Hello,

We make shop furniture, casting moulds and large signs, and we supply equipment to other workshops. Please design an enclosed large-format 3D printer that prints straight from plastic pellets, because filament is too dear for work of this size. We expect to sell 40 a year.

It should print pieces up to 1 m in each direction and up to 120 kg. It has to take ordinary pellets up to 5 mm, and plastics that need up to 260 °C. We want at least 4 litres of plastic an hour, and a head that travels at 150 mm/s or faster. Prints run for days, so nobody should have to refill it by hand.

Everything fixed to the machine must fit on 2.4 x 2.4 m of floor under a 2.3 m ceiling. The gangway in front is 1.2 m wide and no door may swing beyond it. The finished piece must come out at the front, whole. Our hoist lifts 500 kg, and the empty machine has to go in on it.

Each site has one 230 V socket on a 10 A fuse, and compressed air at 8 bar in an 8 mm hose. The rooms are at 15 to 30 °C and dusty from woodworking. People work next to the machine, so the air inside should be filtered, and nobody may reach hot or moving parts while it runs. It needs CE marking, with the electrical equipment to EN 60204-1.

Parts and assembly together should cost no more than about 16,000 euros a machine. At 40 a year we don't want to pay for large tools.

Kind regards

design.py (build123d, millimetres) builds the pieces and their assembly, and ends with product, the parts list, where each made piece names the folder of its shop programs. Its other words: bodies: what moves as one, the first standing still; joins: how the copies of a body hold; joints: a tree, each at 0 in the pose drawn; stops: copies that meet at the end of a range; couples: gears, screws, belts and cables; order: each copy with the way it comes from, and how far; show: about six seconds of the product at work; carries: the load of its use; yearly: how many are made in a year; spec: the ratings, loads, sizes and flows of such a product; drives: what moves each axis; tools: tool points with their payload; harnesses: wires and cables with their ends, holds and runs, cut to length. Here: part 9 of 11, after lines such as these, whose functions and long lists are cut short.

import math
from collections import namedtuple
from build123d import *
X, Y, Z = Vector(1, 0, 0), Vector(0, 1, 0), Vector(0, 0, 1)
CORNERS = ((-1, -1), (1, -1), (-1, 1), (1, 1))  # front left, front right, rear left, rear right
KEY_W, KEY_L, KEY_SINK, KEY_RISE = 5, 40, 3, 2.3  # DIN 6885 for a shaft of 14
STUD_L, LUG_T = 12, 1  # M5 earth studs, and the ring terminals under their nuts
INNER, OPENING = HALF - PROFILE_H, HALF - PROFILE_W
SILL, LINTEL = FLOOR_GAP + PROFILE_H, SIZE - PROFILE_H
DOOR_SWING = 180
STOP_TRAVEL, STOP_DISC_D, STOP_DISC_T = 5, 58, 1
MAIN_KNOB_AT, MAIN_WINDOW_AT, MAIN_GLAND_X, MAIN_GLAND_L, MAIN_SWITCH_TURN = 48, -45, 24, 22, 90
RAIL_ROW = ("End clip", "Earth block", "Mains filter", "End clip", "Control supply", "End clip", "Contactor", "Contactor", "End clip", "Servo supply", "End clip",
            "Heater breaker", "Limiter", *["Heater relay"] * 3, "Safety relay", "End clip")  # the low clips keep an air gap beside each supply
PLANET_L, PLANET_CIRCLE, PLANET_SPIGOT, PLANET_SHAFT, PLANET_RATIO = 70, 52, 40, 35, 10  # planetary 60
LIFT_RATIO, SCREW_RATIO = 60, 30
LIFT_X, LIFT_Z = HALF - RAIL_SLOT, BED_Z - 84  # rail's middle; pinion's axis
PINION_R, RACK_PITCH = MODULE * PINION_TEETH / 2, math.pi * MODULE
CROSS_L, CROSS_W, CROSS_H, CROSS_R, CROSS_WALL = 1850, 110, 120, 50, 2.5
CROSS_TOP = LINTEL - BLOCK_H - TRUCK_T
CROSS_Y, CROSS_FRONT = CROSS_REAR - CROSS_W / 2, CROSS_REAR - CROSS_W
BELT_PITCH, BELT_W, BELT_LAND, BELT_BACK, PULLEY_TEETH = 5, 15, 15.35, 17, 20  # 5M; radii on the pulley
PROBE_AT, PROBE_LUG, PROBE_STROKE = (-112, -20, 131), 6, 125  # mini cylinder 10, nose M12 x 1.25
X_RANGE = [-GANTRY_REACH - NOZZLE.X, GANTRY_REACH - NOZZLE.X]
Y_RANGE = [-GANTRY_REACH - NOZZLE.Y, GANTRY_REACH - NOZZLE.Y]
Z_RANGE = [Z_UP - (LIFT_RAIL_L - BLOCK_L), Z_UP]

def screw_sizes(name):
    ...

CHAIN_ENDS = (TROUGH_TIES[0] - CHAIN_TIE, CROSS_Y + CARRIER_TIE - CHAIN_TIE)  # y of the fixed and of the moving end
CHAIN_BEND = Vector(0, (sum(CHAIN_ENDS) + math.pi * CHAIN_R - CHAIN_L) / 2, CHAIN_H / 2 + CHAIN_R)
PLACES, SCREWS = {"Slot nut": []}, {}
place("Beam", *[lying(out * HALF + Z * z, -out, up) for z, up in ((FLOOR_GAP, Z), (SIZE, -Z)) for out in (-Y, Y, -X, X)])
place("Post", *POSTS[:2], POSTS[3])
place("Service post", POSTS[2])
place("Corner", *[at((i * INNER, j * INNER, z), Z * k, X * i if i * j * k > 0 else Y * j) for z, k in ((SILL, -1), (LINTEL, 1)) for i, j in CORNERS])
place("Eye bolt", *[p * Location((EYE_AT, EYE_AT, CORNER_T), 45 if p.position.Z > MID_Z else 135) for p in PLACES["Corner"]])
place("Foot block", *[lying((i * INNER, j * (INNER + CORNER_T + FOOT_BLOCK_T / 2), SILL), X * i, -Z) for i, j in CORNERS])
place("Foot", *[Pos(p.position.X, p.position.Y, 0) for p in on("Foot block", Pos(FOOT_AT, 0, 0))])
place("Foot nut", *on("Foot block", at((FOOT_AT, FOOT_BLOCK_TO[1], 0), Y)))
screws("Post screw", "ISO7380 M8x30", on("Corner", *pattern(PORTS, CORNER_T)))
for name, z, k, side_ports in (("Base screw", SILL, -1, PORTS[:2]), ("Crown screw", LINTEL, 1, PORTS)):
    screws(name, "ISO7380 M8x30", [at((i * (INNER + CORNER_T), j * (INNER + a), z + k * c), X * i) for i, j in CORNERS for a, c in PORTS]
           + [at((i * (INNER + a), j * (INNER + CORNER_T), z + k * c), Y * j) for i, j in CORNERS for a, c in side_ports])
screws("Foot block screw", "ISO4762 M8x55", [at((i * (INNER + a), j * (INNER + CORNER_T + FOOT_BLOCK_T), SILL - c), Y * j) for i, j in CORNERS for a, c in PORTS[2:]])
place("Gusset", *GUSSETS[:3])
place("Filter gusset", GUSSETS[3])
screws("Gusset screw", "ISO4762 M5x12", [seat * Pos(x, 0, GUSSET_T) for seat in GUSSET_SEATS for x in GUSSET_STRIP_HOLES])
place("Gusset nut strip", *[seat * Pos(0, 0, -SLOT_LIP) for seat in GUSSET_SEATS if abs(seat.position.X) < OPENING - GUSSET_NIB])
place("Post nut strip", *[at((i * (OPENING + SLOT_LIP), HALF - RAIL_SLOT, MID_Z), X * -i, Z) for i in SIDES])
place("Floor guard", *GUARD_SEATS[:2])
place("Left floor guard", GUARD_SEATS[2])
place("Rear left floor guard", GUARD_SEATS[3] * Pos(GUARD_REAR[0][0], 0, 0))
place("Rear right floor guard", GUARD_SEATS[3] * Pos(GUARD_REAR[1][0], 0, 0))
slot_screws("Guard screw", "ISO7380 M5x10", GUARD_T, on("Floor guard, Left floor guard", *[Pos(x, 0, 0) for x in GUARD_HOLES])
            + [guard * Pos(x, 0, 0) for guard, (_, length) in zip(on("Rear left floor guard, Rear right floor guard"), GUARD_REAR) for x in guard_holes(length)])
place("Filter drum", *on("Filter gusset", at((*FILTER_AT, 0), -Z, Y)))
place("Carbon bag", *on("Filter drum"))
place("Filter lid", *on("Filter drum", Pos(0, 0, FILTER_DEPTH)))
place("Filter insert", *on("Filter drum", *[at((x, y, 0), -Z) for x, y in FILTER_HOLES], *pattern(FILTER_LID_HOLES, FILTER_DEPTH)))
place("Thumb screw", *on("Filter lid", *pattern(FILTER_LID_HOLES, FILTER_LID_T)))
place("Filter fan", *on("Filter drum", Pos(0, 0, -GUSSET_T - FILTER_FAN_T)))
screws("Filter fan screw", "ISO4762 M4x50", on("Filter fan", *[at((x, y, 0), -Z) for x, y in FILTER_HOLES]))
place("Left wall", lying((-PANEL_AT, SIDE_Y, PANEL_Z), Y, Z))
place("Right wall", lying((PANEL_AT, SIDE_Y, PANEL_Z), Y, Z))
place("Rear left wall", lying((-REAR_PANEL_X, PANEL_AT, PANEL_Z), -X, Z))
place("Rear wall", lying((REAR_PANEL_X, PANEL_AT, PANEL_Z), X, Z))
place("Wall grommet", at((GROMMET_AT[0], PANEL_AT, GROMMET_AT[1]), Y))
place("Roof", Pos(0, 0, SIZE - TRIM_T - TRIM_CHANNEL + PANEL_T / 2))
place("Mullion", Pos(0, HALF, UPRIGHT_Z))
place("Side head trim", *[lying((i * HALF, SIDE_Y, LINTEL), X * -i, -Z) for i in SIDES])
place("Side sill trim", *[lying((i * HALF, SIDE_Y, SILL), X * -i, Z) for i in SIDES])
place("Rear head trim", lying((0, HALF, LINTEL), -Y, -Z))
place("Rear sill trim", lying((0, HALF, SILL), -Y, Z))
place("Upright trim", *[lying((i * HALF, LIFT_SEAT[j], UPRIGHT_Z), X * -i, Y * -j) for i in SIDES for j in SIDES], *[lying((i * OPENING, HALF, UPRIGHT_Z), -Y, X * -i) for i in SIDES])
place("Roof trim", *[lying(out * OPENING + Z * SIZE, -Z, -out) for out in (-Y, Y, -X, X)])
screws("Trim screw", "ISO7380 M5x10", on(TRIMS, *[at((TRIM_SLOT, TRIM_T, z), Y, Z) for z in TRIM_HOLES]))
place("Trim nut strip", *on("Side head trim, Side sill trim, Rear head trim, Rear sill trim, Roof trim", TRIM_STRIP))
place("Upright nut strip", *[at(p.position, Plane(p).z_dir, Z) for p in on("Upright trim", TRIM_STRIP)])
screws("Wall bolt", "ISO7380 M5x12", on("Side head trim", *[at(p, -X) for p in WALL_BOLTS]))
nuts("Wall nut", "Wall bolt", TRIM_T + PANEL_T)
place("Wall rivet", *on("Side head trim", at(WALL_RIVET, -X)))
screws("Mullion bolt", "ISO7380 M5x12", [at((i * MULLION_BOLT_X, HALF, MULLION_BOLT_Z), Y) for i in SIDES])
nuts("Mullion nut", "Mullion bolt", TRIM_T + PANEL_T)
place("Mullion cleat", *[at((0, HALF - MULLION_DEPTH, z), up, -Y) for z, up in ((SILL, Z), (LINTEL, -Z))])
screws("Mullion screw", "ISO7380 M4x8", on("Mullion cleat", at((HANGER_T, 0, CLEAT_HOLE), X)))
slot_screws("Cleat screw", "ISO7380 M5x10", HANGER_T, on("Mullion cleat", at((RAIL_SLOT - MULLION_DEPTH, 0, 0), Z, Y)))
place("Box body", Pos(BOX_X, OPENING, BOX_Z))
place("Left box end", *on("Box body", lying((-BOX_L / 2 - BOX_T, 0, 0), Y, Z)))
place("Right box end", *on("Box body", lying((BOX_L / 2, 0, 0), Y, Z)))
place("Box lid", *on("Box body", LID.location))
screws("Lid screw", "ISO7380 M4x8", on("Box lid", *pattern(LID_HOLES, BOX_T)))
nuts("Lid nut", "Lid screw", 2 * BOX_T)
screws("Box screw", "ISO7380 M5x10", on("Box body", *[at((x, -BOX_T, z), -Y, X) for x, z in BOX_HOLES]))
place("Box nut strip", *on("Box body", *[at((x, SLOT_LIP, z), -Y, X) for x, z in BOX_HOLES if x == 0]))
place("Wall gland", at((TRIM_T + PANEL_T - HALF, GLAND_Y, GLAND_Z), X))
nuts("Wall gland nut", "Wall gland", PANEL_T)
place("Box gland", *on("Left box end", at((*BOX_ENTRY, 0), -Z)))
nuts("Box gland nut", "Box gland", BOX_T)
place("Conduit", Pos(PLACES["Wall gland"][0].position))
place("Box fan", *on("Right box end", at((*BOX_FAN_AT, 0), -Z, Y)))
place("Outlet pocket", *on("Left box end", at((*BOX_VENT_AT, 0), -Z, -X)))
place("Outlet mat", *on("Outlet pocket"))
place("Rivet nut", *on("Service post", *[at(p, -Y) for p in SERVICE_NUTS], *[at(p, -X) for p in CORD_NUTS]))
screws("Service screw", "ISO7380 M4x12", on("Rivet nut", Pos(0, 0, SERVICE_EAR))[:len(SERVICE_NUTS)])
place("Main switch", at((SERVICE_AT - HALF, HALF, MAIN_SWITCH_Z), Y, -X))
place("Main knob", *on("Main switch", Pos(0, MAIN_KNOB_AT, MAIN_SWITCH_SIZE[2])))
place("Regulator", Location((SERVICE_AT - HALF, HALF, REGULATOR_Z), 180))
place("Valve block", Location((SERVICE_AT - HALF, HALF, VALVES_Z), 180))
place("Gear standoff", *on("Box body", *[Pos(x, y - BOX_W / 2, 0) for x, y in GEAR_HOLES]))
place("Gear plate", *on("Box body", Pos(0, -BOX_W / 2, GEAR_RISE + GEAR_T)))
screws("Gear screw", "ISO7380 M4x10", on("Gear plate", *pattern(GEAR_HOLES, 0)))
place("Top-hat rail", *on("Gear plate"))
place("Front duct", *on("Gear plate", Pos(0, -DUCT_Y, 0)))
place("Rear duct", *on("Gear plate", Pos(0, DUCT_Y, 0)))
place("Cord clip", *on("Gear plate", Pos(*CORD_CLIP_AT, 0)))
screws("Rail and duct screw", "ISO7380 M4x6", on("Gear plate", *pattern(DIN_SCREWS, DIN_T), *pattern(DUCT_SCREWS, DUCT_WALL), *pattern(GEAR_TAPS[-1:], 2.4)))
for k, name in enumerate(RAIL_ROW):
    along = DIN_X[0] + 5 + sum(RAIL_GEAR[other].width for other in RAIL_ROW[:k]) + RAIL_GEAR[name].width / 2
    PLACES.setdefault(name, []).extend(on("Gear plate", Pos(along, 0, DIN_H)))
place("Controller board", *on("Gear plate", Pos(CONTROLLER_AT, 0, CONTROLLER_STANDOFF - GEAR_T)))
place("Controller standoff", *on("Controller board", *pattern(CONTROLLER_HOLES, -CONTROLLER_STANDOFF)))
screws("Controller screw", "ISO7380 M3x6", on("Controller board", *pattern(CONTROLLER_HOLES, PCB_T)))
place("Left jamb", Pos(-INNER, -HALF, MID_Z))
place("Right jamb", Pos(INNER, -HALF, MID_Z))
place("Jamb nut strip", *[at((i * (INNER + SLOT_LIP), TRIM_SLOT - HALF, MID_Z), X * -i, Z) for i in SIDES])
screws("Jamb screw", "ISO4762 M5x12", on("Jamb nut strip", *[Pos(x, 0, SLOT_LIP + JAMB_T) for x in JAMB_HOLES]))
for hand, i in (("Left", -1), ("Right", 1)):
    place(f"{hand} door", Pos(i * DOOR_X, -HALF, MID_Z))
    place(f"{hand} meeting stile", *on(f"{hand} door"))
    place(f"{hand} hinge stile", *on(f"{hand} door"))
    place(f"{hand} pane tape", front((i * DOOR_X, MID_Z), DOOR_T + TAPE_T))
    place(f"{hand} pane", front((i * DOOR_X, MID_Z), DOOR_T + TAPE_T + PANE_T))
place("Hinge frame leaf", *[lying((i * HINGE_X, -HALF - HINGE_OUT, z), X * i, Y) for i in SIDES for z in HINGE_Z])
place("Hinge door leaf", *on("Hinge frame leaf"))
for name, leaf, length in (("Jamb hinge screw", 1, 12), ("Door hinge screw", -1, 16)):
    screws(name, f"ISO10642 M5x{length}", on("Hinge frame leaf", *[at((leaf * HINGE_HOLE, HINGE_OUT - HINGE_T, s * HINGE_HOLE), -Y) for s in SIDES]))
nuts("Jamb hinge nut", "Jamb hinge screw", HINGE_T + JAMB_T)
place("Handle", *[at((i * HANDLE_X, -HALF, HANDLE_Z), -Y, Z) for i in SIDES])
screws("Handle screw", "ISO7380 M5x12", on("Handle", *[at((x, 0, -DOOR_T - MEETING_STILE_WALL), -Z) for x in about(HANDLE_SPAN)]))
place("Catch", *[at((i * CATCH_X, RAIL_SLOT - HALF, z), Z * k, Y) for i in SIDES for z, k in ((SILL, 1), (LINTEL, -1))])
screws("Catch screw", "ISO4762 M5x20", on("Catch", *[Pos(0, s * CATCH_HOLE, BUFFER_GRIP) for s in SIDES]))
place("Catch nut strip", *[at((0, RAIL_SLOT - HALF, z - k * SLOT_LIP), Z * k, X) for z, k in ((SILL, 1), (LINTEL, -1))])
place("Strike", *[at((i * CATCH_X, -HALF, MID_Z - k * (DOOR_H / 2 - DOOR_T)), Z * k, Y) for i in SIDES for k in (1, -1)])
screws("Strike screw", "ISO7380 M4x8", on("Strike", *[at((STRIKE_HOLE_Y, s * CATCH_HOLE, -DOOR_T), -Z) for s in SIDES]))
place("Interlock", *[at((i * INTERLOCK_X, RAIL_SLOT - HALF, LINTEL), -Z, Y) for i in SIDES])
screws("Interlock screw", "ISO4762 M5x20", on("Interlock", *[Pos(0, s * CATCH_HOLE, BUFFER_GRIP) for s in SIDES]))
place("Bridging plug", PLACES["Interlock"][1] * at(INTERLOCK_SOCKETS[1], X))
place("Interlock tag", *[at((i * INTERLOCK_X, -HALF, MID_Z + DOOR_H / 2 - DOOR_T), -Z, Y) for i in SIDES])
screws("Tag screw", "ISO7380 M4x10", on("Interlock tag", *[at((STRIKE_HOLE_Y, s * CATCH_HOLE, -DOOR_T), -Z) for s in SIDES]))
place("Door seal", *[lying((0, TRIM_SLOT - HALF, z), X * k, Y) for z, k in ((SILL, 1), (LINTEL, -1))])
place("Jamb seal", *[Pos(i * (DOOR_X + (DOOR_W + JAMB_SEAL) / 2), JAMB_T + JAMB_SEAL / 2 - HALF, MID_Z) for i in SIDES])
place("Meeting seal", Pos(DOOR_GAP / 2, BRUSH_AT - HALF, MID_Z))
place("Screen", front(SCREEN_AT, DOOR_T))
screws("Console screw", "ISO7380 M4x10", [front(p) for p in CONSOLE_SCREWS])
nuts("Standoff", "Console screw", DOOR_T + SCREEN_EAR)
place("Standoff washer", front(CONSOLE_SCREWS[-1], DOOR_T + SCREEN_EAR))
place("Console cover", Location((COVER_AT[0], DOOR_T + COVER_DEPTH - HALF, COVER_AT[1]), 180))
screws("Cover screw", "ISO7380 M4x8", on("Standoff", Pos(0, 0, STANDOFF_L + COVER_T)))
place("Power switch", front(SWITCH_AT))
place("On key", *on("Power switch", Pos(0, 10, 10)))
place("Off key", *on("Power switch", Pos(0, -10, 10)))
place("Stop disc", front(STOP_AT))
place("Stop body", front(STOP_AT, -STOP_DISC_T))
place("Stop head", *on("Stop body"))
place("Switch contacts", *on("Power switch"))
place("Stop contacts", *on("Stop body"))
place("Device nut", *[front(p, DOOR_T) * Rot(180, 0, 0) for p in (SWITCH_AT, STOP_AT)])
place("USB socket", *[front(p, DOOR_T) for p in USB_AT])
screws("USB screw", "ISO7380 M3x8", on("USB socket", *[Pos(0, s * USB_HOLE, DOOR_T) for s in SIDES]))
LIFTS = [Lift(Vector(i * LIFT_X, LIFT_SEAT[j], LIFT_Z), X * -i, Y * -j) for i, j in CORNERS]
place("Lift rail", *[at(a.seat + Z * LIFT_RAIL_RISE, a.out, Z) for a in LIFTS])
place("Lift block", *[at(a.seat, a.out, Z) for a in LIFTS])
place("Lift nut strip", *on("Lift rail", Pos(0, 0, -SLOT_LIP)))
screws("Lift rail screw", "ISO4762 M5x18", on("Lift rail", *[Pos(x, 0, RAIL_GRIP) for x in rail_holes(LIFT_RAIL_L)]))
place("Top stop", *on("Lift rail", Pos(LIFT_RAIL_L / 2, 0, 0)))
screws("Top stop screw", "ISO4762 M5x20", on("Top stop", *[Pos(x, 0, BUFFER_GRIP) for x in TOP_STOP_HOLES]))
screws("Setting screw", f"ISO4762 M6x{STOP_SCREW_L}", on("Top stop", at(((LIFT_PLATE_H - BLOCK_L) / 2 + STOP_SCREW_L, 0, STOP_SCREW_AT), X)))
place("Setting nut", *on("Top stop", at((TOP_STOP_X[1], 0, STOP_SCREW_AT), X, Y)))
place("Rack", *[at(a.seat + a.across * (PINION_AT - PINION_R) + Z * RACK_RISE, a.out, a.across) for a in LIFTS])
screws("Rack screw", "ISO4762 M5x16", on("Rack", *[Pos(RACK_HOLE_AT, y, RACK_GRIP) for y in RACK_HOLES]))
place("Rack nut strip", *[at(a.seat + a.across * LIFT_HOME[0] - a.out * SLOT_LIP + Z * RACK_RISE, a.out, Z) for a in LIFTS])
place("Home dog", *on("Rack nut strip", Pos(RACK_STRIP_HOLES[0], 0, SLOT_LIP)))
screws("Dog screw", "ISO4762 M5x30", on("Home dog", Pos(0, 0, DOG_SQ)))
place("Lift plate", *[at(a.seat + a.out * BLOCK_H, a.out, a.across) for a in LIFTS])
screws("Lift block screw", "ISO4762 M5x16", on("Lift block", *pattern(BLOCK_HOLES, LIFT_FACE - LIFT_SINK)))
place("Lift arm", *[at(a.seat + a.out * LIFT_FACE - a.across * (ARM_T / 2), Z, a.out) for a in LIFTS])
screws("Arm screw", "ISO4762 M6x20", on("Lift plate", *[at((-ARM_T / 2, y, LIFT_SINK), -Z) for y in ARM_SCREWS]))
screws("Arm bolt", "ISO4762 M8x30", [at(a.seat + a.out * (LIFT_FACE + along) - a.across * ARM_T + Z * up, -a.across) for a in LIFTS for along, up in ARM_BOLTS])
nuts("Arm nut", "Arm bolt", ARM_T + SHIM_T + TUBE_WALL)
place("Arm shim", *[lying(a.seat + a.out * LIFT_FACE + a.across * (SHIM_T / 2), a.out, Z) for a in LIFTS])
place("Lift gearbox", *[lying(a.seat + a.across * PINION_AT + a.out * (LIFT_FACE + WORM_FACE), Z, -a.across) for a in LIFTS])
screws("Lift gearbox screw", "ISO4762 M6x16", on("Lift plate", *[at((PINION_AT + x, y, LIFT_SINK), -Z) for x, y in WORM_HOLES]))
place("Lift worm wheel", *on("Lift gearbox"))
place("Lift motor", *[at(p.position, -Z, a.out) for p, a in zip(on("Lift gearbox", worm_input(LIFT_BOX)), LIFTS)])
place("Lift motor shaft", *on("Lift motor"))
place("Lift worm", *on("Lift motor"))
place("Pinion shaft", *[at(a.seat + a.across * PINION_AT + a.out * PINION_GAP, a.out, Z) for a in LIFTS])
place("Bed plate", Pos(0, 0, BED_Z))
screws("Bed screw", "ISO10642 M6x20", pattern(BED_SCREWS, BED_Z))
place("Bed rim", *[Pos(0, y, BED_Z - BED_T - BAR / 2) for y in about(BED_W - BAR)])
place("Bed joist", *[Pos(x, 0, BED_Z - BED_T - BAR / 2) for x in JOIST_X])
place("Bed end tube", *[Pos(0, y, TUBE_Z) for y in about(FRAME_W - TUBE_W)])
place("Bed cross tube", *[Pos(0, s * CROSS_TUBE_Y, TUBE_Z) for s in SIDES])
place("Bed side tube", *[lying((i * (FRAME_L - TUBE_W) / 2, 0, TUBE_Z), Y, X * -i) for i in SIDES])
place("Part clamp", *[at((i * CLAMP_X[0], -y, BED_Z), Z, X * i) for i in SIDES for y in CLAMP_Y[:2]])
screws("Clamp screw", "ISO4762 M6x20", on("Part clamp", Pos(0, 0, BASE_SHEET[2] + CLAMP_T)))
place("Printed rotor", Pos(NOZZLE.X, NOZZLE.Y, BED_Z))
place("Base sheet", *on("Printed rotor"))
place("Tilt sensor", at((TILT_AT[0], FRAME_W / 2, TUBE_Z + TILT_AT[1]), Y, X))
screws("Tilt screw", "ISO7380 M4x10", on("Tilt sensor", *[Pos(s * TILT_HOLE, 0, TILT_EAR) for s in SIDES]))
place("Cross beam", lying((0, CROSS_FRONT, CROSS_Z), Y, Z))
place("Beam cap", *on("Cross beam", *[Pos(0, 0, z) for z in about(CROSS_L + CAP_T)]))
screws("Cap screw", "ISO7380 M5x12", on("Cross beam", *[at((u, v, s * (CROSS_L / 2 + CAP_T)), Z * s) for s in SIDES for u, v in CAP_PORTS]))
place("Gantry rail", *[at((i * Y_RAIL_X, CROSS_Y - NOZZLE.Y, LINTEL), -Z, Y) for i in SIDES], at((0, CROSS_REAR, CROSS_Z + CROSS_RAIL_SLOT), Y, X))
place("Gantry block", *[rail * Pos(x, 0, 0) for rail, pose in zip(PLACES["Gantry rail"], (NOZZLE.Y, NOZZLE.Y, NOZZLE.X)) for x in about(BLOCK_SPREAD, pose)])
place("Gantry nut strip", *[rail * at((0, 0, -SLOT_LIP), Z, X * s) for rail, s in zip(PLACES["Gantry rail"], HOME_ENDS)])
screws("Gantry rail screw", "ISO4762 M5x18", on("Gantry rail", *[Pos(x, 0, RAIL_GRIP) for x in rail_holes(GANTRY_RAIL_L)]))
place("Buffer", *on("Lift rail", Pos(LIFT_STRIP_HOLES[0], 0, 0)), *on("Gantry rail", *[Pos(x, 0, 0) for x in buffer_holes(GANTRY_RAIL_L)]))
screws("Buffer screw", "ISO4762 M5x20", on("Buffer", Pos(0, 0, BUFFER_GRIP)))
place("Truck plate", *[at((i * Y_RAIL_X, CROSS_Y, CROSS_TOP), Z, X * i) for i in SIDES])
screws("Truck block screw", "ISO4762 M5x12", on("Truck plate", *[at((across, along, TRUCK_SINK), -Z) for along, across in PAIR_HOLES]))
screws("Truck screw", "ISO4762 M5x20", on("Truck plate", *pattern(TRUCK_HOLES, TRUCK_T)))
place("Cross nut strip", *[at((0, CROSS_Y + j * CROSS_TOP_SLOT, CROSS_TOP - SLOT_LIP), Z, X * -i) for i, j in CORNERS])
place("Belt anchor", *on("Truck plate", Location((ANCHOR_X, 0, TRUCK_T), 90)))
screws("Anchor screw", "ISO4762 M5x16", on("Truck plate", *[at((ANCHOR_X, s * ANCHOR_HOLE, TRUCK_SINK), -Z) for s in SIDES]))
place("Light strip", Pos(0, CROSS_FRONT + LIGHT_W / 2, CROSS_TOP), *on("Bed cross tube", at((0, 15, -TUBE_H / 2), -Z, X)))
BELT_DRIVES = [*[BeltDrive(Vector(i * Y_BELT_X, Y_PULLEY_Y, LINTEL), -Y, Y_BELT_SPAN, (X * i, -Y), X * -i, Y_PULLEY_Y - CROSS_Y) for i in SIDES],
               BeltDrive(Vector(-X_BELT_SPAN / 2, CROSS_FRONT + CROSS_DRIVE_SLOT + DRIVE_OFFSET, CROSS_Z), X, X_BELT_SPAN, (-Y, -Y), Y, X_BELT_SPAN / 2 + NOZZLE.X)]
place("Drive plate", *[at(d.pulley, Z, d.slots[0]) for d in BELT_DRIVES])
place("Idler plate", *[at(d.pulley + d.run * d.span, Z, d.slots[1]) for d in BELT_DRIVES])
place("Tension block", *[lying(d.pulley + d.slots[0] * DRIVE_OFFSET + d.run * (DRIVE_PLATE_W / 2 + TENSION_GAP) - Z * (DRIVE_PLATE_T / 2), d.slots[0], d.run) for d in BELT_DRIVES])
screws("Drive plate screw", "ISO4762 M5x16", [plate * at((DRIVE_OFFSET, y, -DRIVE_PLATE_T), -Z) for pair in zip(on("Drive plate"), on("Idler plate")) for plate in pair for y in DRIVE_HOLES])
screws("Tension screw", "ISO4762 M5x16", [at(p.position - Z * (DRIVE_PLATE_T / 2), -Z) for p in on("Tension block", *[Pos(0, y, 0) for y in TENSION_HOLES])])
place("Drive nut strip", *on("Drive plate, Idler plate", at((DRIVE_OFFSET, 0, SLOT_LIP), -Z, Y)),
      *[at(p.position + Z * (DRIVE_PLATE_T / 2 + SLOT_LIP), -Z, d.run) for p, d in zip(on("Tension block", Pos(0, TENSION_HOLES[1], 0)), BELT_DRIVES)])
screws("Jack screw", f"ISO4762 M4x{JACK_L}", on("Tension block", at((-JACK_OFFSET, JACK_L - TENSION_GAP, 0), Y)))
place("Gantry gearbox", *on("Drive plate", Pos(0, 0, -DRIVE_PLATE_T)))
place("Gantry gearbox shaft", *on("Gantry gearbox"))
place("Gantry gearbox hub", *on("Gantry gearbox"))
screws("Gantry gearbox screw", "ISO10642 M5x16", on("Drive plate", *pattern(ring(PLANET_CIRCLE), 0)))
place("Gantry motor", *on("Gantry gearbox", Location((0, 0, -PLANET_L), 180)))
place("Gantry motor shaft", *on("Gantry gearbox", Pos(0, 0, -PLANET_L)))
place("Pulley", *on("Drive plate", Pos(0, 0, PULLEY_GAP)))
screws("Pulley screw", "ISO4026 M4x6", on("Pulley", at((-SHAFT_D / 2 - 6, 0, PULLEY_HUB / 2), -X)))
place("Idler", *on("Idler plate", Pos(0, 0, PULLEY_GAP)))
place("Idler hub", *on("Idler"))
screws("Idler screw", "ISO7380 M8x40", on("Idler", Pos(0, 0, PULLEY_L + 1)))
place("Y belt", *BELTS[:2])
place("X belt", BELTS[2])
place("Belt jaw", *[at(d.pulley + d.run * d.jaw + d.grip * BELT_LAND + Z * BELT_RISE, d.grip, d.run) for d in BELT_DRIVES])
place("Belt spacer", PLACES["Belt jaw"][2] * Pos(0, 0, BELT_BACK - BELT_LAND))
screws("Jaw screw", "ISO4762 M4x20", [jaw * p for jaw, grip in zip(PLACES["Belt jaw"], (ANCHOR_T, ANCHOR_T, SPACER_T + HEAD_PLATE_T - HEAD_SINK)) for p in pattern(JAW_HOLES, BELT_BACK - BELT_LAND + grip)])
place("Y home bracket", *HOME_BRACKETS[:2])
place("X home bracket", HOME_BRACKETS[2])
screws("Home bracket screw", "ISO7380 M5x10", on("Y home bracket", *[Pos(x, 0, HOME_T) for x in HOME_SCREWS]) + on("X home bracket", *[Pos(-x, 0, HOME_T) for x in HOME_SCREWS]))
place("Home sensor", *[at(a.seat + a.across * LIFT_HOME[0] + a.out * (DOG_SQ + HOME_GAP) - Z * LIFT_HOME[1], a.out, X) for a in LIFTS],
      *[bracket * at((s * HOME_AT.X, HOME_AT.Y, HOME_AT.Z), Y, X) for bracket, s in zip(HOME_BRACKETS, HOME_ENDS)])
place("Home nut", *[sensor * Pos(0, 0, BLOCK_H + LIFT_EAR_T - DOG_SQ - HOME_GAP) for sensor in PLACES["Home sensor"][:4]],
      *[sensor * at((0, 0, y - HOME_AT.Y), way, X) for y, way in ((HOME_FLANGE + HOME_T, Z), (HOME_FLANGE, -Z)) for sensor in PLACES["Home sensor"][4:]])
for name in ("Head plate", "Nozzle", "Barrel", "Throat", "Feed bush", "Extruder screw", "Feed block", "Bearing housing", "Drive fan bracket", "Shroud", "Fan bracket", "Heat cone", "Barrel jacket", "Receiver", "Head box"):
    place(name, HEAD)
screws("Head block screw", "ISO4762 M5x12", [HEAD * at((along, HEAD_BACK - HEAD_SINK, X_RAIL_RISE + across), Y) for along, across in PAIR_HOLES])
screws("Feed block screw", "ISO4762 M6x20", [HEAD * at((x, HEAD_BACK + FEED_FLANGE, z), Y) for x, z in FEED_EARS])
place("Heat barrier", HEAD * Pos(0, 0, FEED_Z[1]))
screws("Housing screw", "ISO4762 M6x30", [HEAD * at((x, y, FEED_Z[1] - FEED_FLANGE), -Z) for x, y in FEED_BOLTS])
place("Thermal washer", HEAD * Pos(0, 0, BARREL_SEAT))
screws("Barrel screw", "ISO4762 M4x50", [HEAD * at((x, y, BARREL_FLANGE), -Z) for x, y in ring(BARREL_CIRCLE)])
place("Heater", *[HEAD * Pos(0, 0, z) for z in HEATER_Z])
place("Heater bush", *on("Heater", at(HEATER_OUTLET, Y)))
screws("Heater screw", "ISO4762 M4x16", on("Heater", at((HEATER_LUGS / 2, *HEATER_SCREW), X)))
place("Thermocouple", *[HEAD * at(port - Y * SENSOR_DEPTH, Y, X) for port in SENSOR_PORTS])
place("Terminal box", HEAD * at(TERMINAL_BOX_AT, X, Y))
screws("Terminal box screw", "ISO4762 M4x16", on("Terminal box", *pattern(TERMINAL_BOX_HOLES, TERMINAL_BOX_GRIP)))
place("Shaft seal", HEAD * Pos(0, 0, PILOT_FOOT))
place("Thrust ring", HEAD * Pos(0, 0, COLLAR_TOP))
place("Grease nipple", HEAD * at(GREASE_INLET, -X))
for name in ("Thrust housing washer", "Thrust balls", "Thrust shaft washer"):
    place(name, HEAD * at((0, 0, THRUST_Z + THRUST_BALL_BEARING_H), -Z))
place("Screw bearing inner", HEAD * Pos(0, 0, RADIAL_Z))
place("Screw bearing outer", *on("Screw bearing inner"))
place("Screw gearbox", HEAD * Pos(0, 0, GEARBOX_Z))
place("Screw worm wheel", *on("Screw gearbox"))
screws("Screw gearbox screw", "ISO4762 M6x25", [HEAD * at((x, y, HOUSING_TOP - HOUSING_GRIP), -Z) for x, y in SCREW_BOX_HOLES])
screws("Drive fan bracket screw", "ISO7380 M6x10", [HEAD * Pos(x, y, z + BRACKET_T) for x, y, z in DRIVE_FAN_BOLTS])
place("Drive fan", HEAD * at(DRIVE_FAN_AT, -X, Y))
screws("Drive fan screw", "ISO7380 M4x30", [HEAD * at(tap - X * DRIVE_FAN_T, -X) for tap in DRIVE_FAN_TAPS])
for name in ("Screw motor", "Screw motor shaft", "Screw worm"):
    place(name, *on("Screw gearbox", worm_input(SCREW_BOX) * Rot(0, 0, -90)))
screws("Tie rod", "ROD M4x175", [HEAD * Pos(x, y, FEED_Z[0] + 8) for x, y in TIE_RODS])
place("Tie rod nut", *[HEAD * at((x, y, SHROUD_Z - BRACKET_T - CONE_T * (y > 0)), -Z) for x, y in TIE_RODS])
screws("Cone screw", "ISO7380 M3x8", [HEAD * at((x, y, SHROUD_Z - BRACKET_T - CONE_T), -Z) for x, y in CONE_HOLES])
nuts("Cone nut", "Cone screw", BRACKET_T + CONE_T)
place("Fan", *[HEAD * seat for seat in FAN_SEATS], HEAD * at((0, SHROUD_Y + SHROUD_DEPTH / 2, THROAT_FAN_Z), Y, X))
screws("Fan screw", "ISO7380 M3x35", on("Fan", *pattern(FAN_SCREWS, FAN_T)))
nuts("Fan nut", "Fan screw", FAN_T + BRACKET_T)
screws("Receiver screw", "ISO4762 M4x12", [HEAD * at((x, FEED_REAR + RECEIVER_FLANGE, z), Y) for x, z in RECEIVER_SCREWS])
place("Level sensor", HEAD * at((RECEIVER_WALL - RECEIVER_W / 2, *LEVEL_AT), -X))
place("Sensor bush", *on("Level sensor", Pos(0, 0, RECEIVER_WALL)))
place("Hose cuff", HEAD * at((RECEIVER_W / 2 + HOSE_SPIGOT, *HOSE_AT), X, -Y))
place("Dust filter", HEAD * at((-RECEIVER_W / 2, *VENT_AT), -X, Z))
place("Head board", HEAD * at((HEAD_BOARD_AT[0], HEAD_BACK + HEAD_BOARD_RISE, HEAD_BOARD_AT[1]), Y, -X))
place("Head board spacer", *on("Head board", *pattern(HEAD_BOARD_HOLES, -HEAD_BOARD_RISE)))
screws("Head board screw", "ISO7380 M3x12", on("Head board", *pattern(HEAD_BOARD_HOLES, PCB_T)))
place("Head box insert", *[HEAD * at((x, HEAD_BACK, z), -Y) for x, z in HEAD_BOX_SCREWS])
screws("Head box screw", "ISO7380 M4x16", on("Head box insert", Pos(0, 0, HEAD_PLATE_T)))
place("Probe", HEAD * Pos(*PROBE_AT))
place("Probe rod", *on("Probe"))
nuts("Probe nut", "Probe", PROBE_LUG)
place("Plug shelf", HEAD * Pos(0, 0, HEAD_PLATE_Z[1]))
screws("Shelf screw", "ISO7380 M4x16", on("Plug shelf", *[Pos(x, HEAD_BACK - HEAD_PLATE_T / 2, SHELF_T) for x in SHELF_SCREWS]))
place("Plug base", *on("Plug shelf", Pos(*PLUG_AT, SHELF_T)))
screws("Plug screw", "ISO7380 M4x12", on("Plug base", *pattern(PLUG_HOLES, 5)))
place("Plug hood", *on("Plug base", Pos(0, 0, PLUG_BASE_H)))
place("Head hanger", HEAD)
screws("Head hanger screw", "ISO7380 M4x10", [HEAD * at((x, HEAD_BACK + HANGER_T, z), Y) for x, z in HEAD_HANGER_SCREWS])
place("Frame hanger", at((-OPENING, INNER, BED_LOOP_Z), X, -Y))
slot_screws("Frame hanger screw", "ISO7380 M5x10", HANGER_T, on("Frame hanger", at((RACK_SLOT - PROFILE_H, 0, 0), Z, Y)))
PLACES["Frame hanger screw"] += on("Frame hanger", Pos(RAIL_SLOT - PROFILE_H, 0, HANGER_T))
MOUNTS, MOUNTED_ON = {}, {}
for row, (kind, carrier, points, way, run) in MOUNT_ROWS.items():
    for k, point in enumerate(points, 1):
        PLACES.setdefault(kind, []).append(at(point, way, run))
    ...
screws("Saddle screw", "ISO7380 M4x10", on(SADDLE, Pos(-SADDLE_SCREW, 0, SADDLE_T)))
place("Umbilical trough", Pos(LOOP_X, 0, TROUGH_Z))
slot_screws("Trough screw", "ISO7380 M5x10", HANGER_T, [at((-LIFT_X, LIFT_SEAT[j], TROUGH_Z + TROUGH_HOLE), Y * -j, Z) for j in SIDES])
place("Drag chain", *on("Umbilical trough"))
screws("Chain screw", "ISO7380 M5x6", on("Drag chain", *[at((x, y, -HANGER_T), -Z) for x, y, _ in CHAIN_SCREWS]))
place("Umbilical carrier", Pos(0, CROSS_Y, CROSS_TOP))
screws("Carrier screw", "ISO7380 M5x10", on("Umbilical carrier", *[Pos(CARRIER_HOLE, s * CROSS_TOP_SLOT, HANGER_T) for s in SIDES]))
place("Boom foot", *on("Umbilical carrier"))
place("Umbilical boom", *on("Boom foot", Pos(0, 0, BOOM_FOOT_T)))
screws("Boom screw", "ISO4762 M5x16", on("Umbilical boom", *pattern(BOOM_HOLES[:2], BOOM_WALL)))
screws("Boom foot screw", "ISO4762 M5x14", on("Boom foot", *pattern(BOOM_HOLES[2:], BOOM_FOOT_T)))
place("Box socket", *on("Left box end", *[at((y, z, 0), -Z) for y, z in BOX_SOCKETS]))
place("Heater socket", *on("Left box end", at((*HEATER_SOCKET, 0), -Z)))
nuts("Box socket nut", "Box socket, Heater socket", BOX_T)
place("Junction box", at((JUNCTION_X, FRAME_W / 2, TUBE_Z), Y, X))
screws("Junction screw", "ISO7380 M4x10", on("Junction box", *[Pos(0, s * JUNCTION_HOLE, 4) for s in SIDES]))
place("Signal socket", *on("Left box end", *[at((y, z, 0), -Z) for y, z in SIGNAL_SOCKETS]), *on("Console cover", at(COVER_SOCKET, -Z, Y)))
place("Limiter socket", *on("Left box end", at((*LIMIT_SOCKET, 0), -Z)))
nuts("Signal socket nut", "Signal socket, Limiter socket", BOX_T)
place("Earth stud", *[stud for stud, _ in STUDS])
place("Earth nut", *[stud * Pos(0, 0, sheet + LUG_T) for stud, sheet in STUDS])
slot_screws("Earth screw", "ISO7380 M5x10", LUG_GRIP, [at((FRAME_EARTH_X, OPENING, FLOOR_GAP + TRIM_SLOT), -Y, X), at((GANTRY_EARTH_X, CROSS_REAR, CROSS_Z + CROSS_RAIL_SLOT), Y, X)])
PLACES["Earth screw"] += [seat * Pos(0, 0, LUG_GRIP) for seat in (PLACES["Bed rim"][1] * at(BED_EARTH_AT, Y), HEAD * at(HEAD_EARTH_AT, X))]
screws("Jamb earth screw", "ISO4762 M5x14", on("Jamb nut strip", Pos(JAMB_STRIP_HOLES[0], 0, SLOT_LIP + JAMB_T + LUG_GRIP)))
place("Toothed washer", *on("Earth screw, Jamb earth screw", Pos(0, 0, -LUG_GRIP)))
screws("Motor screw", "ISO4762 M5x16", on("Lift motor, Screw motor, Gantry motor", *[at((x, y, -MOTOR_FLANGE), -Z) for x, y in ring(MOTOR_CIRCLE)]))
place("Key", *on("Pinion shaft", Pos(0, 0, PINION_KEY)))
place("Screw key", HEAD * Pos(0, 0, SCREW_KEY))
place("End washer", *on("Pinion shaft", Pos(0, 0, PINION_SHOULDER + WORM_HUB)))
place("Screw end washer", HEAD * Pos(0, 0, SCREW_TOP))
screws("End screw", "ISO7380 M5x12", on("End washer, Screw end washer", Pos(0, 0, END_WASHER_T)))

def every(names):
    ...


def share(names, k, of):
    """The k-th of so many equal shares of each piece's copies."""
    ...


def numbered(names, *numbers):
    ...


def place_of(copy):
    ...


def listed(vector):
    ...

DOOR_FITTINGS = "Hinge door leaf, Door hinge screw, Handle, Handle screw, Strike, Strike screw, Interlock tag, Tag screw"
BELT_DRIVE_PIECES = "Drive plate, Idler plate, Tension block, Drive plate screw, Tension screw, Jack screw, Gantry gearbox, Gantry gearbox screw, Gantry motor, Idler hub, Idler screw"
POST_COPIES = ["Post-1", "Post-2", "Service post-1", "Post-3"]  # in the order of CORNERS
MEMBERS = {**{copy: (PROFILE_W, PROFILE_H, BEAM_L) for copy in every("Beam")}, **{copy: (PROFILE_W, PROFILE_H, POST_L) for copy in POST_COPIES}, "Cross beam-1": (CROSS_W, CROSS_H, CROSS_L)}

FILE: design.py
def nuts_in(member):
    """The slot nuts and nut strips that lie in a profile."""
    (w, h, length), plane = MEMBERS[member], Plane(place_of(member))
    spots = {copy: plane.to_local_coords(place_of(copy).position) for copy in every(", ".join(name for name in PLACES if name.endswith(("Slot nut", "nut strip"))))}
    return [copy for copy, p in spots.items() if 0 < p.X < w and 0 < p.Y < h and abs(p.Z) < length / 2]


def motor_screws(k):
    return share("Motor screw", k, 8)


BODIES = {
    "frame": [],
    "left door": share(DOOR_FITTINGS, 0, 2) + every("Left door, Left meeting stile, Left hinge stile, Left pane tape, Left pane, Screen, Console screw, Standoff, Standoff washer, Console cover, Cover screw, "
                                                    "Power switch, On key, Off key, Switch contacts, Stop disc, Stop body, Stop contacts, Device nut, USB socket, USB screw")
                 + numbered("Earth stud, Earth nut", 3) + numbered("Signal socket, Signal socket nut", 6),
    "right door": share(DOOR_FITTINGS, 1, 2) + every("Right door, Right meeting stile, Right hinge stile, Right pane tape, Right pane, Meeting seal") + numbered("Earth stud, Earth nut", 4),
    "stop button": every("Stop head"),
    "main switch": every("Main knob"),
    "bed": every("Bed plate, Bed screw, Bed rim, Bed joist, Bed end tube, Bed cross tube, Bed side tube, Part clamp, Clamp screw, Lift block, Lift plate, Lift block screw, Lift arm, Arm screw, "
                 "Arm bolt, Arm nut, Arm shim, Lift gearbox, Lift gearbox screw, Lift motor, Junction box, Junction screw, Tilt sensor, Tilt screw")
           + share("Motor screw", 0, 2) + every("Light strip")[1:] + numbered("Home sensor, Home nut", 1, 2, 3, 4) + numbered("Earth screw, Toothed washer", 3),
    "work": every("Printed rotor, Base sheet"),
    "gantry": every("Cross beam, Beam cap, Cap screw, Truck plate, Truck block screw, Truck screw, Belt anchor, Anchor screw, X belt, Umbilical carrier, Carrier screw, Umbilical boom, Boom screw")
              + every("Boom foot, Boom foot screw") + nuts_in("Cross beam-1") + motor_screws(7) + numbered("Earth screw, Toothed washer", 2)
              + share(f"Gantry rail, Gantry rail screw, Home bracket screw, {BELT_DRIVE_PIECES}", 2, 3) + share("Buffer, Buffer screw", 4, 5) + ["Light strip-1", "X home bracket-1", "Home sensor-7"] + numbered("Home nut", 7, 10)
              + [copy for k in (0, 1) for copy in share("Gantry block, Belt jaw, Jaw screw", k, 3)],
    "head": every("Head plate, Head block screw, Belt spacer, Nozzle, Barrel, Barrel screw, Throat, Thermal washer, Heater, Heater bush, Barrel jacket, Thermocouple, Feed block, Feed block screw, Bearing housing, Housing screw, "
                  "Thrust housing washer, Heater screw, Screw bearing outer, Screw gearbox, Screw gearbox screw, Screw motor, Shroud, Tie rod, Tie rod nut, Fan bracket, Heat cone, Cone screw, Cone nut, Fan, "
                  "Fan screw, Fan nut, Receiver, Receiver screw, Sensor bush, Level sensor, Head box, Head box insert, Head box screw, Probe, Probe nut, Plug shelf, Shelf screw, Plug base, Plug screw, Plug hood, "
                  "Head hanger, Head hanger screw, Hose cuff, Dust filter, Head board, Head board spacer, Head board screw, Feed bush, Heat barrier, Shaft seal, Grease nipple, Terminal box, Terminal box screw, "
                  "Drive fan bracket, Drive fan bracket screw, Drive fan, Drive fan screw")
            + share("Gantry block, Belt jaw, Jaw screw", 2, 3) + motor_screws(4) + numbered("Earth screw, Toothed washer", 4),
    "screw": every("Extruder screw, Thrust ring, Thrust shaft washer, Screw bearing inner, Screw worm wheel, Screw key, Screw end washer") + ["End screw-5"],
    "screw rotor": every("Screw motor shaft, Screw worm"),
    "thrust cage": every("Thrust balls"),
    "probe": every("Probe rod"),
}
for members in BODIES.values():
    members += [copy for copy, carrier in MOUNTED_ON.items() if carrier in members]
EARLY_CARRIERS = ("Left door-1", "Feed block-1", "Head plate-1", "Box body-1", "Gear plate-1", "Beam-6", "Lift arm-3")
CONSOLE_MOUNTS, FEED_MOUNTS, HEAD_MOUNTS, BOX_MOUNTS, GEAR_MOUNTS, CROWN_MOUNTS, ARM_MOUNTS = ([copy for copy in MOUNTED_ON if MOUNTED_ON[copy] == carrier] for carrier in EARLY_CARRIERS)
LATE_MOUNTS = [copy for copy, carrier in MOUNTED_ON.items() if carrier not in EARLY_CARRIERS]
STANDING_STRIPS = every("Upright nut strip, Jamb nut strip, Post nut strip")
RAIL_COPIES = [f"{name}-{RAIL_ROW[:k + 1].count(name)}" for k, name in enumerate(RAIL_ROW)]


def joint(name, kind, base, moves, point, axis, **more):
    return {"name": name, "type": kind, "on": base, "moves": moves, "at": listed(point), "axis": listed(axis), **more}


def spins(body, base, copy, axis=None):
    """A body that turns all round about a copy's own axis."""
    plane = Plane(place_of(copy))
    return joint(body, "hinge", base, body, plane.origin, plane.z_dir if axis is None else axis)


def geared(follows, drive, ratio, *between, **more):
    return {"follows": follows, "drive": drive, "ratio": round(ratio, 5), "between": list(between), **more}


JOINTS = [
    joint("y axis", "slide", "frame", "gantry", (0, CROSS_Y, LINTEL), Y, range=Y_RANGE),
    joint("x axis", "slide", "gantry", "head", place_of("Gantry rail-3").position, X, range=X_RANGE),
    joint("z axis", "slide", "frame", "bed", (0, 0, LIFT_Z), Z, range=Z_RANGE),
    spins("screw", "head", "Screw bearing inner-1"),
    spins("screw rotor", "head", "Screw motor-1"),
    spins("thrust cage", "head", "Thrust balls-1"),
    joint("probe", "slide", "head", "probe", place_of("Probe-1").position, -Z, range=[0, PROBE_STROKE]),
    joint("left door", "hinge", "frame", "left door", place_of("Hinge frame leaf-2").position, -Z, range=[0, DOOR_SWING], holds_by=["Catch-2", "Strike-2"]),
    joint("right door", "hinge", "frame", "right door", place_of("Hinge frame leaf-5").position, Z, range=[0, DOOR_SWING], holds_by=["Catch-4", "Strike-4"]),
    joint("stop button", "slide", "left door", "stop button", place_of("Stop body-1").position, Y, range=[0, STOP_TRAVEL], holds_by=["Stop head-1", "Stop body-1"]),
    joint("main switch", "hinge", "frame", "main switch", place_of("Main knob-1").position, Y, range=[0, MAIN_SWITCH_TURN], holds_by=["Main knob-1", "Main switch-1"]),
    joint("work", "slide", "bed", "work", place_of("Printed rotor-1").position, -Y, range=[0, 2500], loose=True, after={"left door": 110, "right door": 110}),
]
STOPS = [{"joint": name, "at": limit, "between": [carriage, buffer]} for name, ends, carriages, buffers in (
    ("z axis", Z_RANGE, ["Lift block-1", "Lift plate-1"], ["Buffer-1", "Setting screw-1"]),
    ("y axis", Y_RANGE, share("Gantry block", 0, 3), share("Buffer", 2, 5)),
    ("x axis", X_RANGE, share("Gantry block", 2, 3), share("Buffer", 4, 5))) for limit, carriage, buffer in zip(ends, carriages, buffers)]
STOPS += [{"joint": "left door", "at": 0, "between": ["Strike-2", "Catch-2"]}, {"joint": "right door", "at": 0, "between": ["Strike-4", "Catch-4"]}]
COUPLES = [geared("screw rotor", "screw", SCREW_RATIO, "Screw worm-1", "Screw worm wheel-1", unit=True)]
for n, lift in enumerate(LIFTS, 1):
    pinion, rotor = f"lift pinion {n}", f"lift rotor {n}"
    BODIES[pinion] = [f"{name}-{n}" for name in ("Pinion shaft", "Lift worm wheel", "Key", "End washer", "End screw")]
    BODIES[rotor] = [f"Lift motor shaft-{n}", f"Lift worm-{n}"]
    JOINTS += [spins(pinion, "bed", f"Lift gearbox-{n}", lift.across.cross(Z)), spins(rotor, "bed", f"Lift motor-{n}")]
    COUPLES += [geared(pinion, "z axis", math.degrees(1 / PINION_R), f"Pinion shaft-{n}", f"Rack-{n}"),
                geared(rotor, pinion, LIFT_RATIO, f"Lift worm-{n}", f"Lift worm wheel-{n}", unit=True)]
for n, (drive, name, base, axis, way, belt) in enumerate(zip(BELT_DRIVES, ("left y", "right y", "x"), ("frame", "frame", "gantry"), ("y axis", "y axis", "x axis"), (Y, Y, X), every("Y belt, X belt")), 1):
    pulley, rotor, idler = f"{name} pulley", f"{name} rotor", f"{name} idler"
    BODIES[pulley] = [f"Pulley-{n}", f"Pulley screw-{n}", f"Gantry gearbox shaft-{n}"]
    BODIES[rotor] = [f"Gantry motor shaft-{n}", f"Gantry gearbox hub-{n}"]
    BODIES[idler] = [f"Idler-{n}"]
    JOINTS += [spins(pulley, base, f"Pulley-{n}"), spins(rotor, base, f"Gantry motor-{n}"), spins(idler, base, f"Idler-{n}")]
    COUPLES += [geared(pulley, axis, drive.grip.cross(way).Z * 360 / (BELT_PITCH * PULLEY_TEETH), f"Pulley-{n}", f"Belt jaw-{n}", belt=belt),
                geared(rotor, pulley, PLANET_RATIO, f"Gantry gearbox hub-{n}", f"Gantry gearbox shaft-{n}", unit=True),
                {"follows": idler, "drive": pulley, "between": [f"Idler-{n}", f"Pulley-{n}"], "belt": belt}]

DRIVES = [
    {"joint": "x axis", "by": ["Gantry motor-3", "Gantry motor shaft-3"], "rated": 380, "peak": 700, "speed": 200, "brake": False},  # 0.64 N m x 10 x 0.95 on a radius of 15.9
    {"joint": "y axis", "by": ["Gantry motor-1", "Gantry motor shaft-1"], "rated": 760, "peak": 1400, "speed": 200, "brake": False},  # both sides together
    {"joint": "z axis", "by": ["Lift motor-1", "Lift motor shaft-1"], "rated": 4200, "peak": 6000, "speed": 50, "brake": True},  # four lifts together, each 16 N m on a radius of 15
    {"joint": "screw", "by": ["Screw motor-1", "Screw motor shaft-1"], "rated": 21, "peak": 26, "speed": 600, "brake": False},  # 100 rpm conveys 6 L/h, of which heaters and shear melt about 5; the servo's current limit is set to the peak
    {"joint": "probe", "by": ["Probe-1", "Probe rod-1"], "rated": 39, "peak": 47, "speed": 100, "brake": False},  # at 6 bar
]


# ======== Order of assembly ========
def put(copies, way=None, travel=60):
    copies = [copies] if isinstance(copies, str) else copies
    return {"put": copies} if way is None else {"put": copies, "from": listed(way), "travel": travel}


def led(copy, *moves):
    return {"put": [copy], "path": [listed(move) for move in moves]}


def fit(copies, travel=None, side=Z):
    """Each copy comes from its own side: screws and nuts along their axes. One step for each direction."""
    steps = {}
    for copy in every(copies) if isinstance(copies, str) else copies:
        name, plane = copy.rpartition("-")[0], Plane(place_of(copy))
        way = listed(plane.from_local_coords(side) - plane.origin)
        steps.setdefault((name, *way), put([], way, travel or (screw_sizes(SCREWS[name])[2] + 2 if name in SCREWS else 15)))["put"].append(copy)
    return list(steps.values())


def reach(copies, travel, *moves):
    """Screws that are brought to their axes by further moves, from inside the chamber."""
    return [{"put": step["put"], "path": [listed(move) for move in (Vector(step["from"]) * travel, *moves)]} for step in fit(copies)]


def aside(name, *steps):
    return {"group": name, "steps": list(steps)}


def loaded(member, *steps):
    """A profile with its nuts slid in from one end."""
    return aside(member.lower(), put(member), put([nut for nut in nuts_in(member) if nut not in STANDING_STRIPS], Plane(place_of(member)).z_dir, CROSS_L), *steps)


def lift_steps(k):
    lift, n = LIFTS[k], k + 1
    return [
        aside(f"pinion {n}", put(f"Pinion shaft-{n}"), put(f"Key-{n}", Z, 10)),
        aside(f"lift {n}", put(f"Lift plate-{n}"), put(f"Lift arm-{n}", lift.out), *fit(share("Arm screw", k, 4)), put(f"Lift block-{n}", -lift.out), *fit(share("Lift block screw", k, 4)),
              *fit(numbered("Home sensor, Home nut", n), 40),
              put(share("Lift gearbox, Lift worm wheel, Lift worm", k, 4), lift.out), *fit(share("Lift gearbox screw", k, 4)),
              put(f"@pinion {n}", -lift.out, 120), *fit(numbered("End washer, End screw", n)), put(share("Lift motor, Lift motor shaft", k, 4), Z), *fit(motor_screws(k))),
        put(f"@lift {n}", Z, 1500),
        led(f"Rack-{n}", lift.across * -4, Z * 600, lift.out * 100),
    ]


def belt_drive_steps(k, way):
    n = k + 1
    return [
        aside(f"belt drive {n}", put(f"Drive plate-{n}"), put(share("Gantry gearbox, Gantry gearbox shaft, Gantry gearbox hub", k, 3), -Z), *fit(share("Gantry gearbox screw", k, 3)),
              put(share("Gantry motor, Gantry motor shaft", k, 3), -Z), *fit(motor_screws(5 + k)), put(f"Pulley-{n}", Z), *fit([f"Pulley screw-{n}"])),
        put(f"@belt drive {n}", way, 100),
        aside(f"idler {n}", put(f"Idler plate-{n}"), put(share("Idler, Idler hub", k, 3), Z), *fit([f"Idler screw-{n}"])),
        put(f"@idler {n}", way, 100), put(f"Tension block-{n}", way), *fit(share("Drive plate screw, Tension screw", k, 3), 200), *fit([f"Jack screw-{n}"]),
    ]


def home_steps(k):
    bracket = every("Y home bracket, X home bracket")[k]
    return [aside(f"home {k + 1}", put(bracket), *fit(numbered("Home sensor, Home nut", 5 + k) + [f"Home nut-{8 + k}"], 40)),
            put(f"@home {k + 1}", Plane(place_of(bracket)).z_dir), *fit(share("Home bracket screw", k, 3), 40)]


def corner_steps(numbers):
    return [step for n in numbers for step in (aside(f"corner {n}", put(f"Corner-{n}"), *fit([f"Eye bolt-{n}"], 20)), put(f"@corner {n}", Z, 150))]


def wall_screws(out):
    copies = [copy for copy in every("Trim screw, Cleat screw") if place_of(copy).position.dot(out) > INNER]
    high = [copy for copy in copies if place_of(copy).position.Z > CROSS_TOP]
    covered = [copy for copy in high if out == -X and CHAIN_BEND.Y < place_of(copy).position.Y < CHAIN_ENDS[1]]  # over the drag chain: tightened with the gantry pushed to the rear
    return reach(covered, 11, Y * -350, Z * -190, out * -550) + reach([copy for copy in high if copy not in covered], 200, out * -550) + reach([copy for copy in copies if copy not in high], 175, out * -550)


def gusset_steps(k):
    i, up = CORNERS[k]
    inward = Vector(-i, 0, -up)
    return [led([*every("Gusset"), "@filter"][k], inward * 100, Y * -170), *reach(share("Gusset screw", k, 4), 30, Y * 11, inward * 480, Y * -221)]


def trims(copies):
    return [step for copy in copies for step in fit([copy], 60, -Y)]


def stud_steps(n):
    return [*fit([f"Earth stud-{n}"], side=-Z), *fit([f"Earth nut-{n}"])]


def earth_steps(n, travel=30):
    return fit([f"Toothed washer-{n}", every("Earth screw, Jamb earth screw")[n - 1]], travel)


def door_steps(k, hand, *console):
    return [
        aside(f"{hand} door".lower(), put(f"{hand} door-1"), put(every(f"{hand} meeting stile, {hand} hinge stile"), Y), *stud_steps(3 + k), put(f"{hand} pane tape-1", Y), led(f"{hand} pane-1", Y * 3, Z * STUD_L, Y * 60),
              put(f"Handle-{k + 1}", -Y), *fit(share("Handle screw", k, 2), 60),
              put(share("Strike", k, 2), Y), *fit(share("Strike screw", k, 2)), put(f"Interlock tag-{k + 1}", Y), *fit(share("Tag screw", k, 2)),
              *[put([a, b], -Y) for a, b in zip(share("Hinge door leaf", k, 2), share("Hinge frame leaf", k, 2))], *fit(share("Door hinge screw", k, 2)), *console),
        put(f"@{hand} door".lower(), -Y, 150),
        *fit(share("Jamb hinge screw", k, 2)),
    ]


ORDER = [
    # base and posts
    put("Beam-1"), put(nuts_in("Beam-1"), X, CROSS_L), put("Door seal-1", X, CROSS_L),
    *[step for beam in every("Beam")[1:4] for step in (loaded(beam), put(f"@{beam.lower()}", Z, 150))],
    *corner_steps(range(1, 5)), *fit("Base screw"),
    *fit("Floor guard, Left floor guard, Rear left floor guard, Rear right floor guard", 60), *fit("Guard screw"),
    *[step for k, post in enumerate(POST_COPIES) for step in (loaded(post, *fit([f"Lift rail-{k + 1}"]), *fit(share("Lift rail screw, Home dog, Dog screw", k, 4) + numbered("Buffer, Buffer screw", k + 1))),
                                                                 put(f"@{post.lower()}", Z, 150))],
    *[step for k in range(4) for step in fit(share("Post screw", k, 8), 90)], put(STANDING_STRIPS, Z, CROSS_L), put(every("Foot block"), -Z, 36), *fit("Foot block screw"),
    *[step for n in range(1, 5) for step in (aside(f"foot {n}", put(f"Foot-{n}"), put(f"Foot nut-{n}", Z)), put(f"@foot {n}", -Z, 40))],
    # electronics box
    aside("box", put("Box body-1"), *fit("Lid nut"), put("Left box end-1", -X), put("Right box end-1", X), put("Outlet pocket-1", -X), *fit("Box gland, Box gland nut, Box socket, Heater socket, Box socket nut"),
          *fit([*numbered("Signal socket, Signal socket nut", 1, 2, 3, 4, 5), "Limiter socket-1", "Signal socket nut-7"]), *stud_steps(1), *stud_steps(2), *stud_steps(5),
          put(every("Gear standoff"), -Z, 12), put(BOX_MOUNTS, Z), put("Outlet mat-1", Z, 140)),
    aside("gear", put("Gear plate-1"), put(every("Controller standoff"), -Z, 12), *fit("Top-hat rail, Front duct, Rear duct, Cord clip"), *fit("Rail and duct screw", 50),
          *[put(copy, -X, 550) for copy in RAIL_COPIES[::-1]], *fit("Controller board, Controller screw"), put(GEAR_MOUNTS, Z)),
    put("@box", Z, 300), *fit("Box screw"), *earth_steps(1, 100), put("@gear", Z, 300), *fit("Gear screw", 220), put("Box fan-1", X, 80),
    # lifts and bed
    *[step for k in range(4) for step in lift_steps(k)], *fit(ARM_MOUNTS, 30), *fit("Rack screw", 120), *fit("Top stop, Top stop screw", 60), *fit("Setting nut, Setting screw", 40),
    aside("bed frame", put("Bed side tube-1"), put(every("Bed cross tube"), X), put("Bed side tube-2", X), put("Bed end tube-1", -Y), put("Bed end tube-2", Y),
          put(every("Bed joist"), Z), put(every("Bed rim"), Z), put(every("Light strip")[1:], -Z), *fit("Junction box, Junction screw, Tilt sensor, Tilt screw"), *earth_steps(3)),
    put("@bed frame", Z, 1500), put(every("Arm shim"), -Z, 100), *fit("Arm bolt, Arm nut", 70), put("Bed plate-1", Z, 1400), *fit("Bed screw"),
    # crown
    loaded("Beam-5", put("Door seal-2", X, CROSS_L)), put("@beam-5", Z, 150), loaded("Beam-6", put(CROWN_MOUNTS, -Z)), put("@beam-6", Z, 150),
    *[step for k, beam in enumerate(("Beam-7", "Beam-8")) for step in (
        loaded(beam, *fit([f"Gantry rail-{k + 1}"]), *fit(share("Gantry rail screw", k, 3)), put(share("Gantry block", k, 3), Y, 1400), *fit(share("Buffer", 2 + k, 5), 30), *fit(share("Buffer screw", 2 + k, 5))),
        put(f"@{beam.lower()}", Z, 150))],
    *corner_steps(range(5, 9)), *fit("Crown screw"), *fit(share("Post screw", 1, 2)),
    # gantry
    *[step for k in (0, 1) for step in (aside(f"truck {k + 1}", put(f"Truck plate-{k + 1}"), put(f"Belt anchor-{k + 1}", Z), *fit(share("Anchor screw", k, 2))), put(f"@truck {k + 1}", -Z, 100))],
    *fit("Truck block screw", 60),
    loaded("Cross beam-1", *fit(["Gantry rail-3"]), *fit(share("Gantry rail screw", 2, 3)), put(share("Gantry block", 2, 3), X, 1100), *fit(share("Buffer", 4, 5), 30), *fit(share("Buffer screw", 4, 5)),
           put("Beam cap-1", -X), put("Beam cap-2", X), *fit("Cap screw"), put("Light strip-1", Z), put("Umbilical carrier-1", Z), *fit("Carrier screw"), *earth_steps(2)),
    led("@cross beam-1", Z * -60, X * 2000), *fit("Truck screw"),
    *[step for k in range(3) for step in home_steps(k) + belt_drive_steps(k, -Z)],
    *[{"put": [belt], "in_place": "wound"} for belt in every("Y belt, X belt")],
    put(every("Belt jaw")[:2], Z), put("Belt jaw-3", -Z), put("Belt spacer-1", Y), put("Head plate-1", Y), *fit("Head block screw, Jaw screw"),
    *fit("Head board spacer, Head board, Head board screw", 30),
    put("Plug shelf-1", Z), *fit("Shelf screw"), put(every("Plug base, Plug hood"), Z), *fit("Plug screw"),
    # extruder
    aside("screw drive", put("Bearing housing-1"), put(every("Screw bearing inner, Screw bearing outer"), Z), put(every("Thrust housing washer, Thrust balls, Thrust shaft washer"), -Z),
          put("Thrust ring-1", -Z), put("Shaft seal-1", -Z), *fit("Grease nipple"), put("Extruder screw-1", -Z, 140), put(every("Screw gearbox, Screw worm wheel, Screw worm"), Z, 100),
          *fit("Screw gearbox screw", 50), put("Screw key-1", Z, KEY_L + 2), *fit(["Screw end washer-1", "End screw-5"]), put(every("Screw motor, Screw motor shaft"), X), *fit(motor_screws(4)),
          *fit("Drive fan bracket, Drive fan bracket screw, Drive fan, Drive fan screw")),
    aside("throat", put("Throat-1"), put("Feed bush-1", Z)),
    aside("shroud", put("Shroud-1"), *fit(share("Fan, Fan screw, Fan nut", 4, 5))),
    aside("fan bracket", put("Fan bracket-1"), *[step for k in range(4) for step in fit(share("Fan, Fan screw, Fan nut", k, 5))]),
    aside("extruder", put("Feed block-1"), put("@throat", -Z), put("Thermal washer-1", -Z), put("Barrel-1", -Z), *fit("Barrel screw"),
          *[put(numbered("Heater, Heater bush", n), -Z, 160) for n in (3, 2, 1)], *fit("Heater screw"),
          put("Barrel jacket-1", -Z, 170), *fit("Thermocouple"), put("Heat barrier-1", Z), put("@screw drive", Z, 320), *fit("Housing screw"),
          put(every("Tie rod"), -Z, 20), put("@shroud", -Z, 240), put("@fan bracket", -Z, 100),
          *fit(share("Tie rod nut", 0, 2)), put("Heat cone-1", -Z, 80), *fit(share("Tie rod nut", 1, 2) + every("Cone screw")), *[put(nut, Z, 15) for nut in every("Cone nut")], put("Nozzle-1", -Z),
          put("Receiver-1", Y), *fit("Receiver screw"), *fit("Sensor bush, Level sensor"), *fit("Hose cuff, Dust filter", 30), *earth_steps(4), *fit(FEED_MOUNTS, 30)),
    put("@extruder", Y, 200), *fit("Feed block screw"), *fit("Terminal box, Terminal box screw", 50), put("Head hanger-1", Y, 200), *fit("Head hanger screw"),
    *fit(HEAD_MOUNTS, 30), aside("head box", put("Head box-1"), *fit("Head box insert"), put(every("Probe, Probe rod"), Z, 100), *fit("Probe nut", 30)),
    put("@head box", Y, 120), *fit("Head box screw"),
    # walls, roof and doors
    aside("rear wall", put("Mullion-1"), put("Rear left wall-1", -X), put("Rear wall-1", X), *fit("Mullion bolt, Mullion nut", 25), *trims(every("Rear sill trim, Rear head trim") + share("Upright trim", 2, 3)),
          put(every("Mullion cleat"), -Y), *fit("Mullion screw"), put("Wall grommet-1", Y)),
    put("@rear wall", Y, 100), *wall_screws(Y),
    aside("filter", put("Filter drum-1"), *fit("Filter insert"), put("Filter gusset-1", Y), put("Filter fan-1", Y), *fit("Filter fan screw"), *fit("Carbon bag, Filter lid, Thumb screw", 50)),
    *[step for k in range(4) for step in gusset_steps(k)],
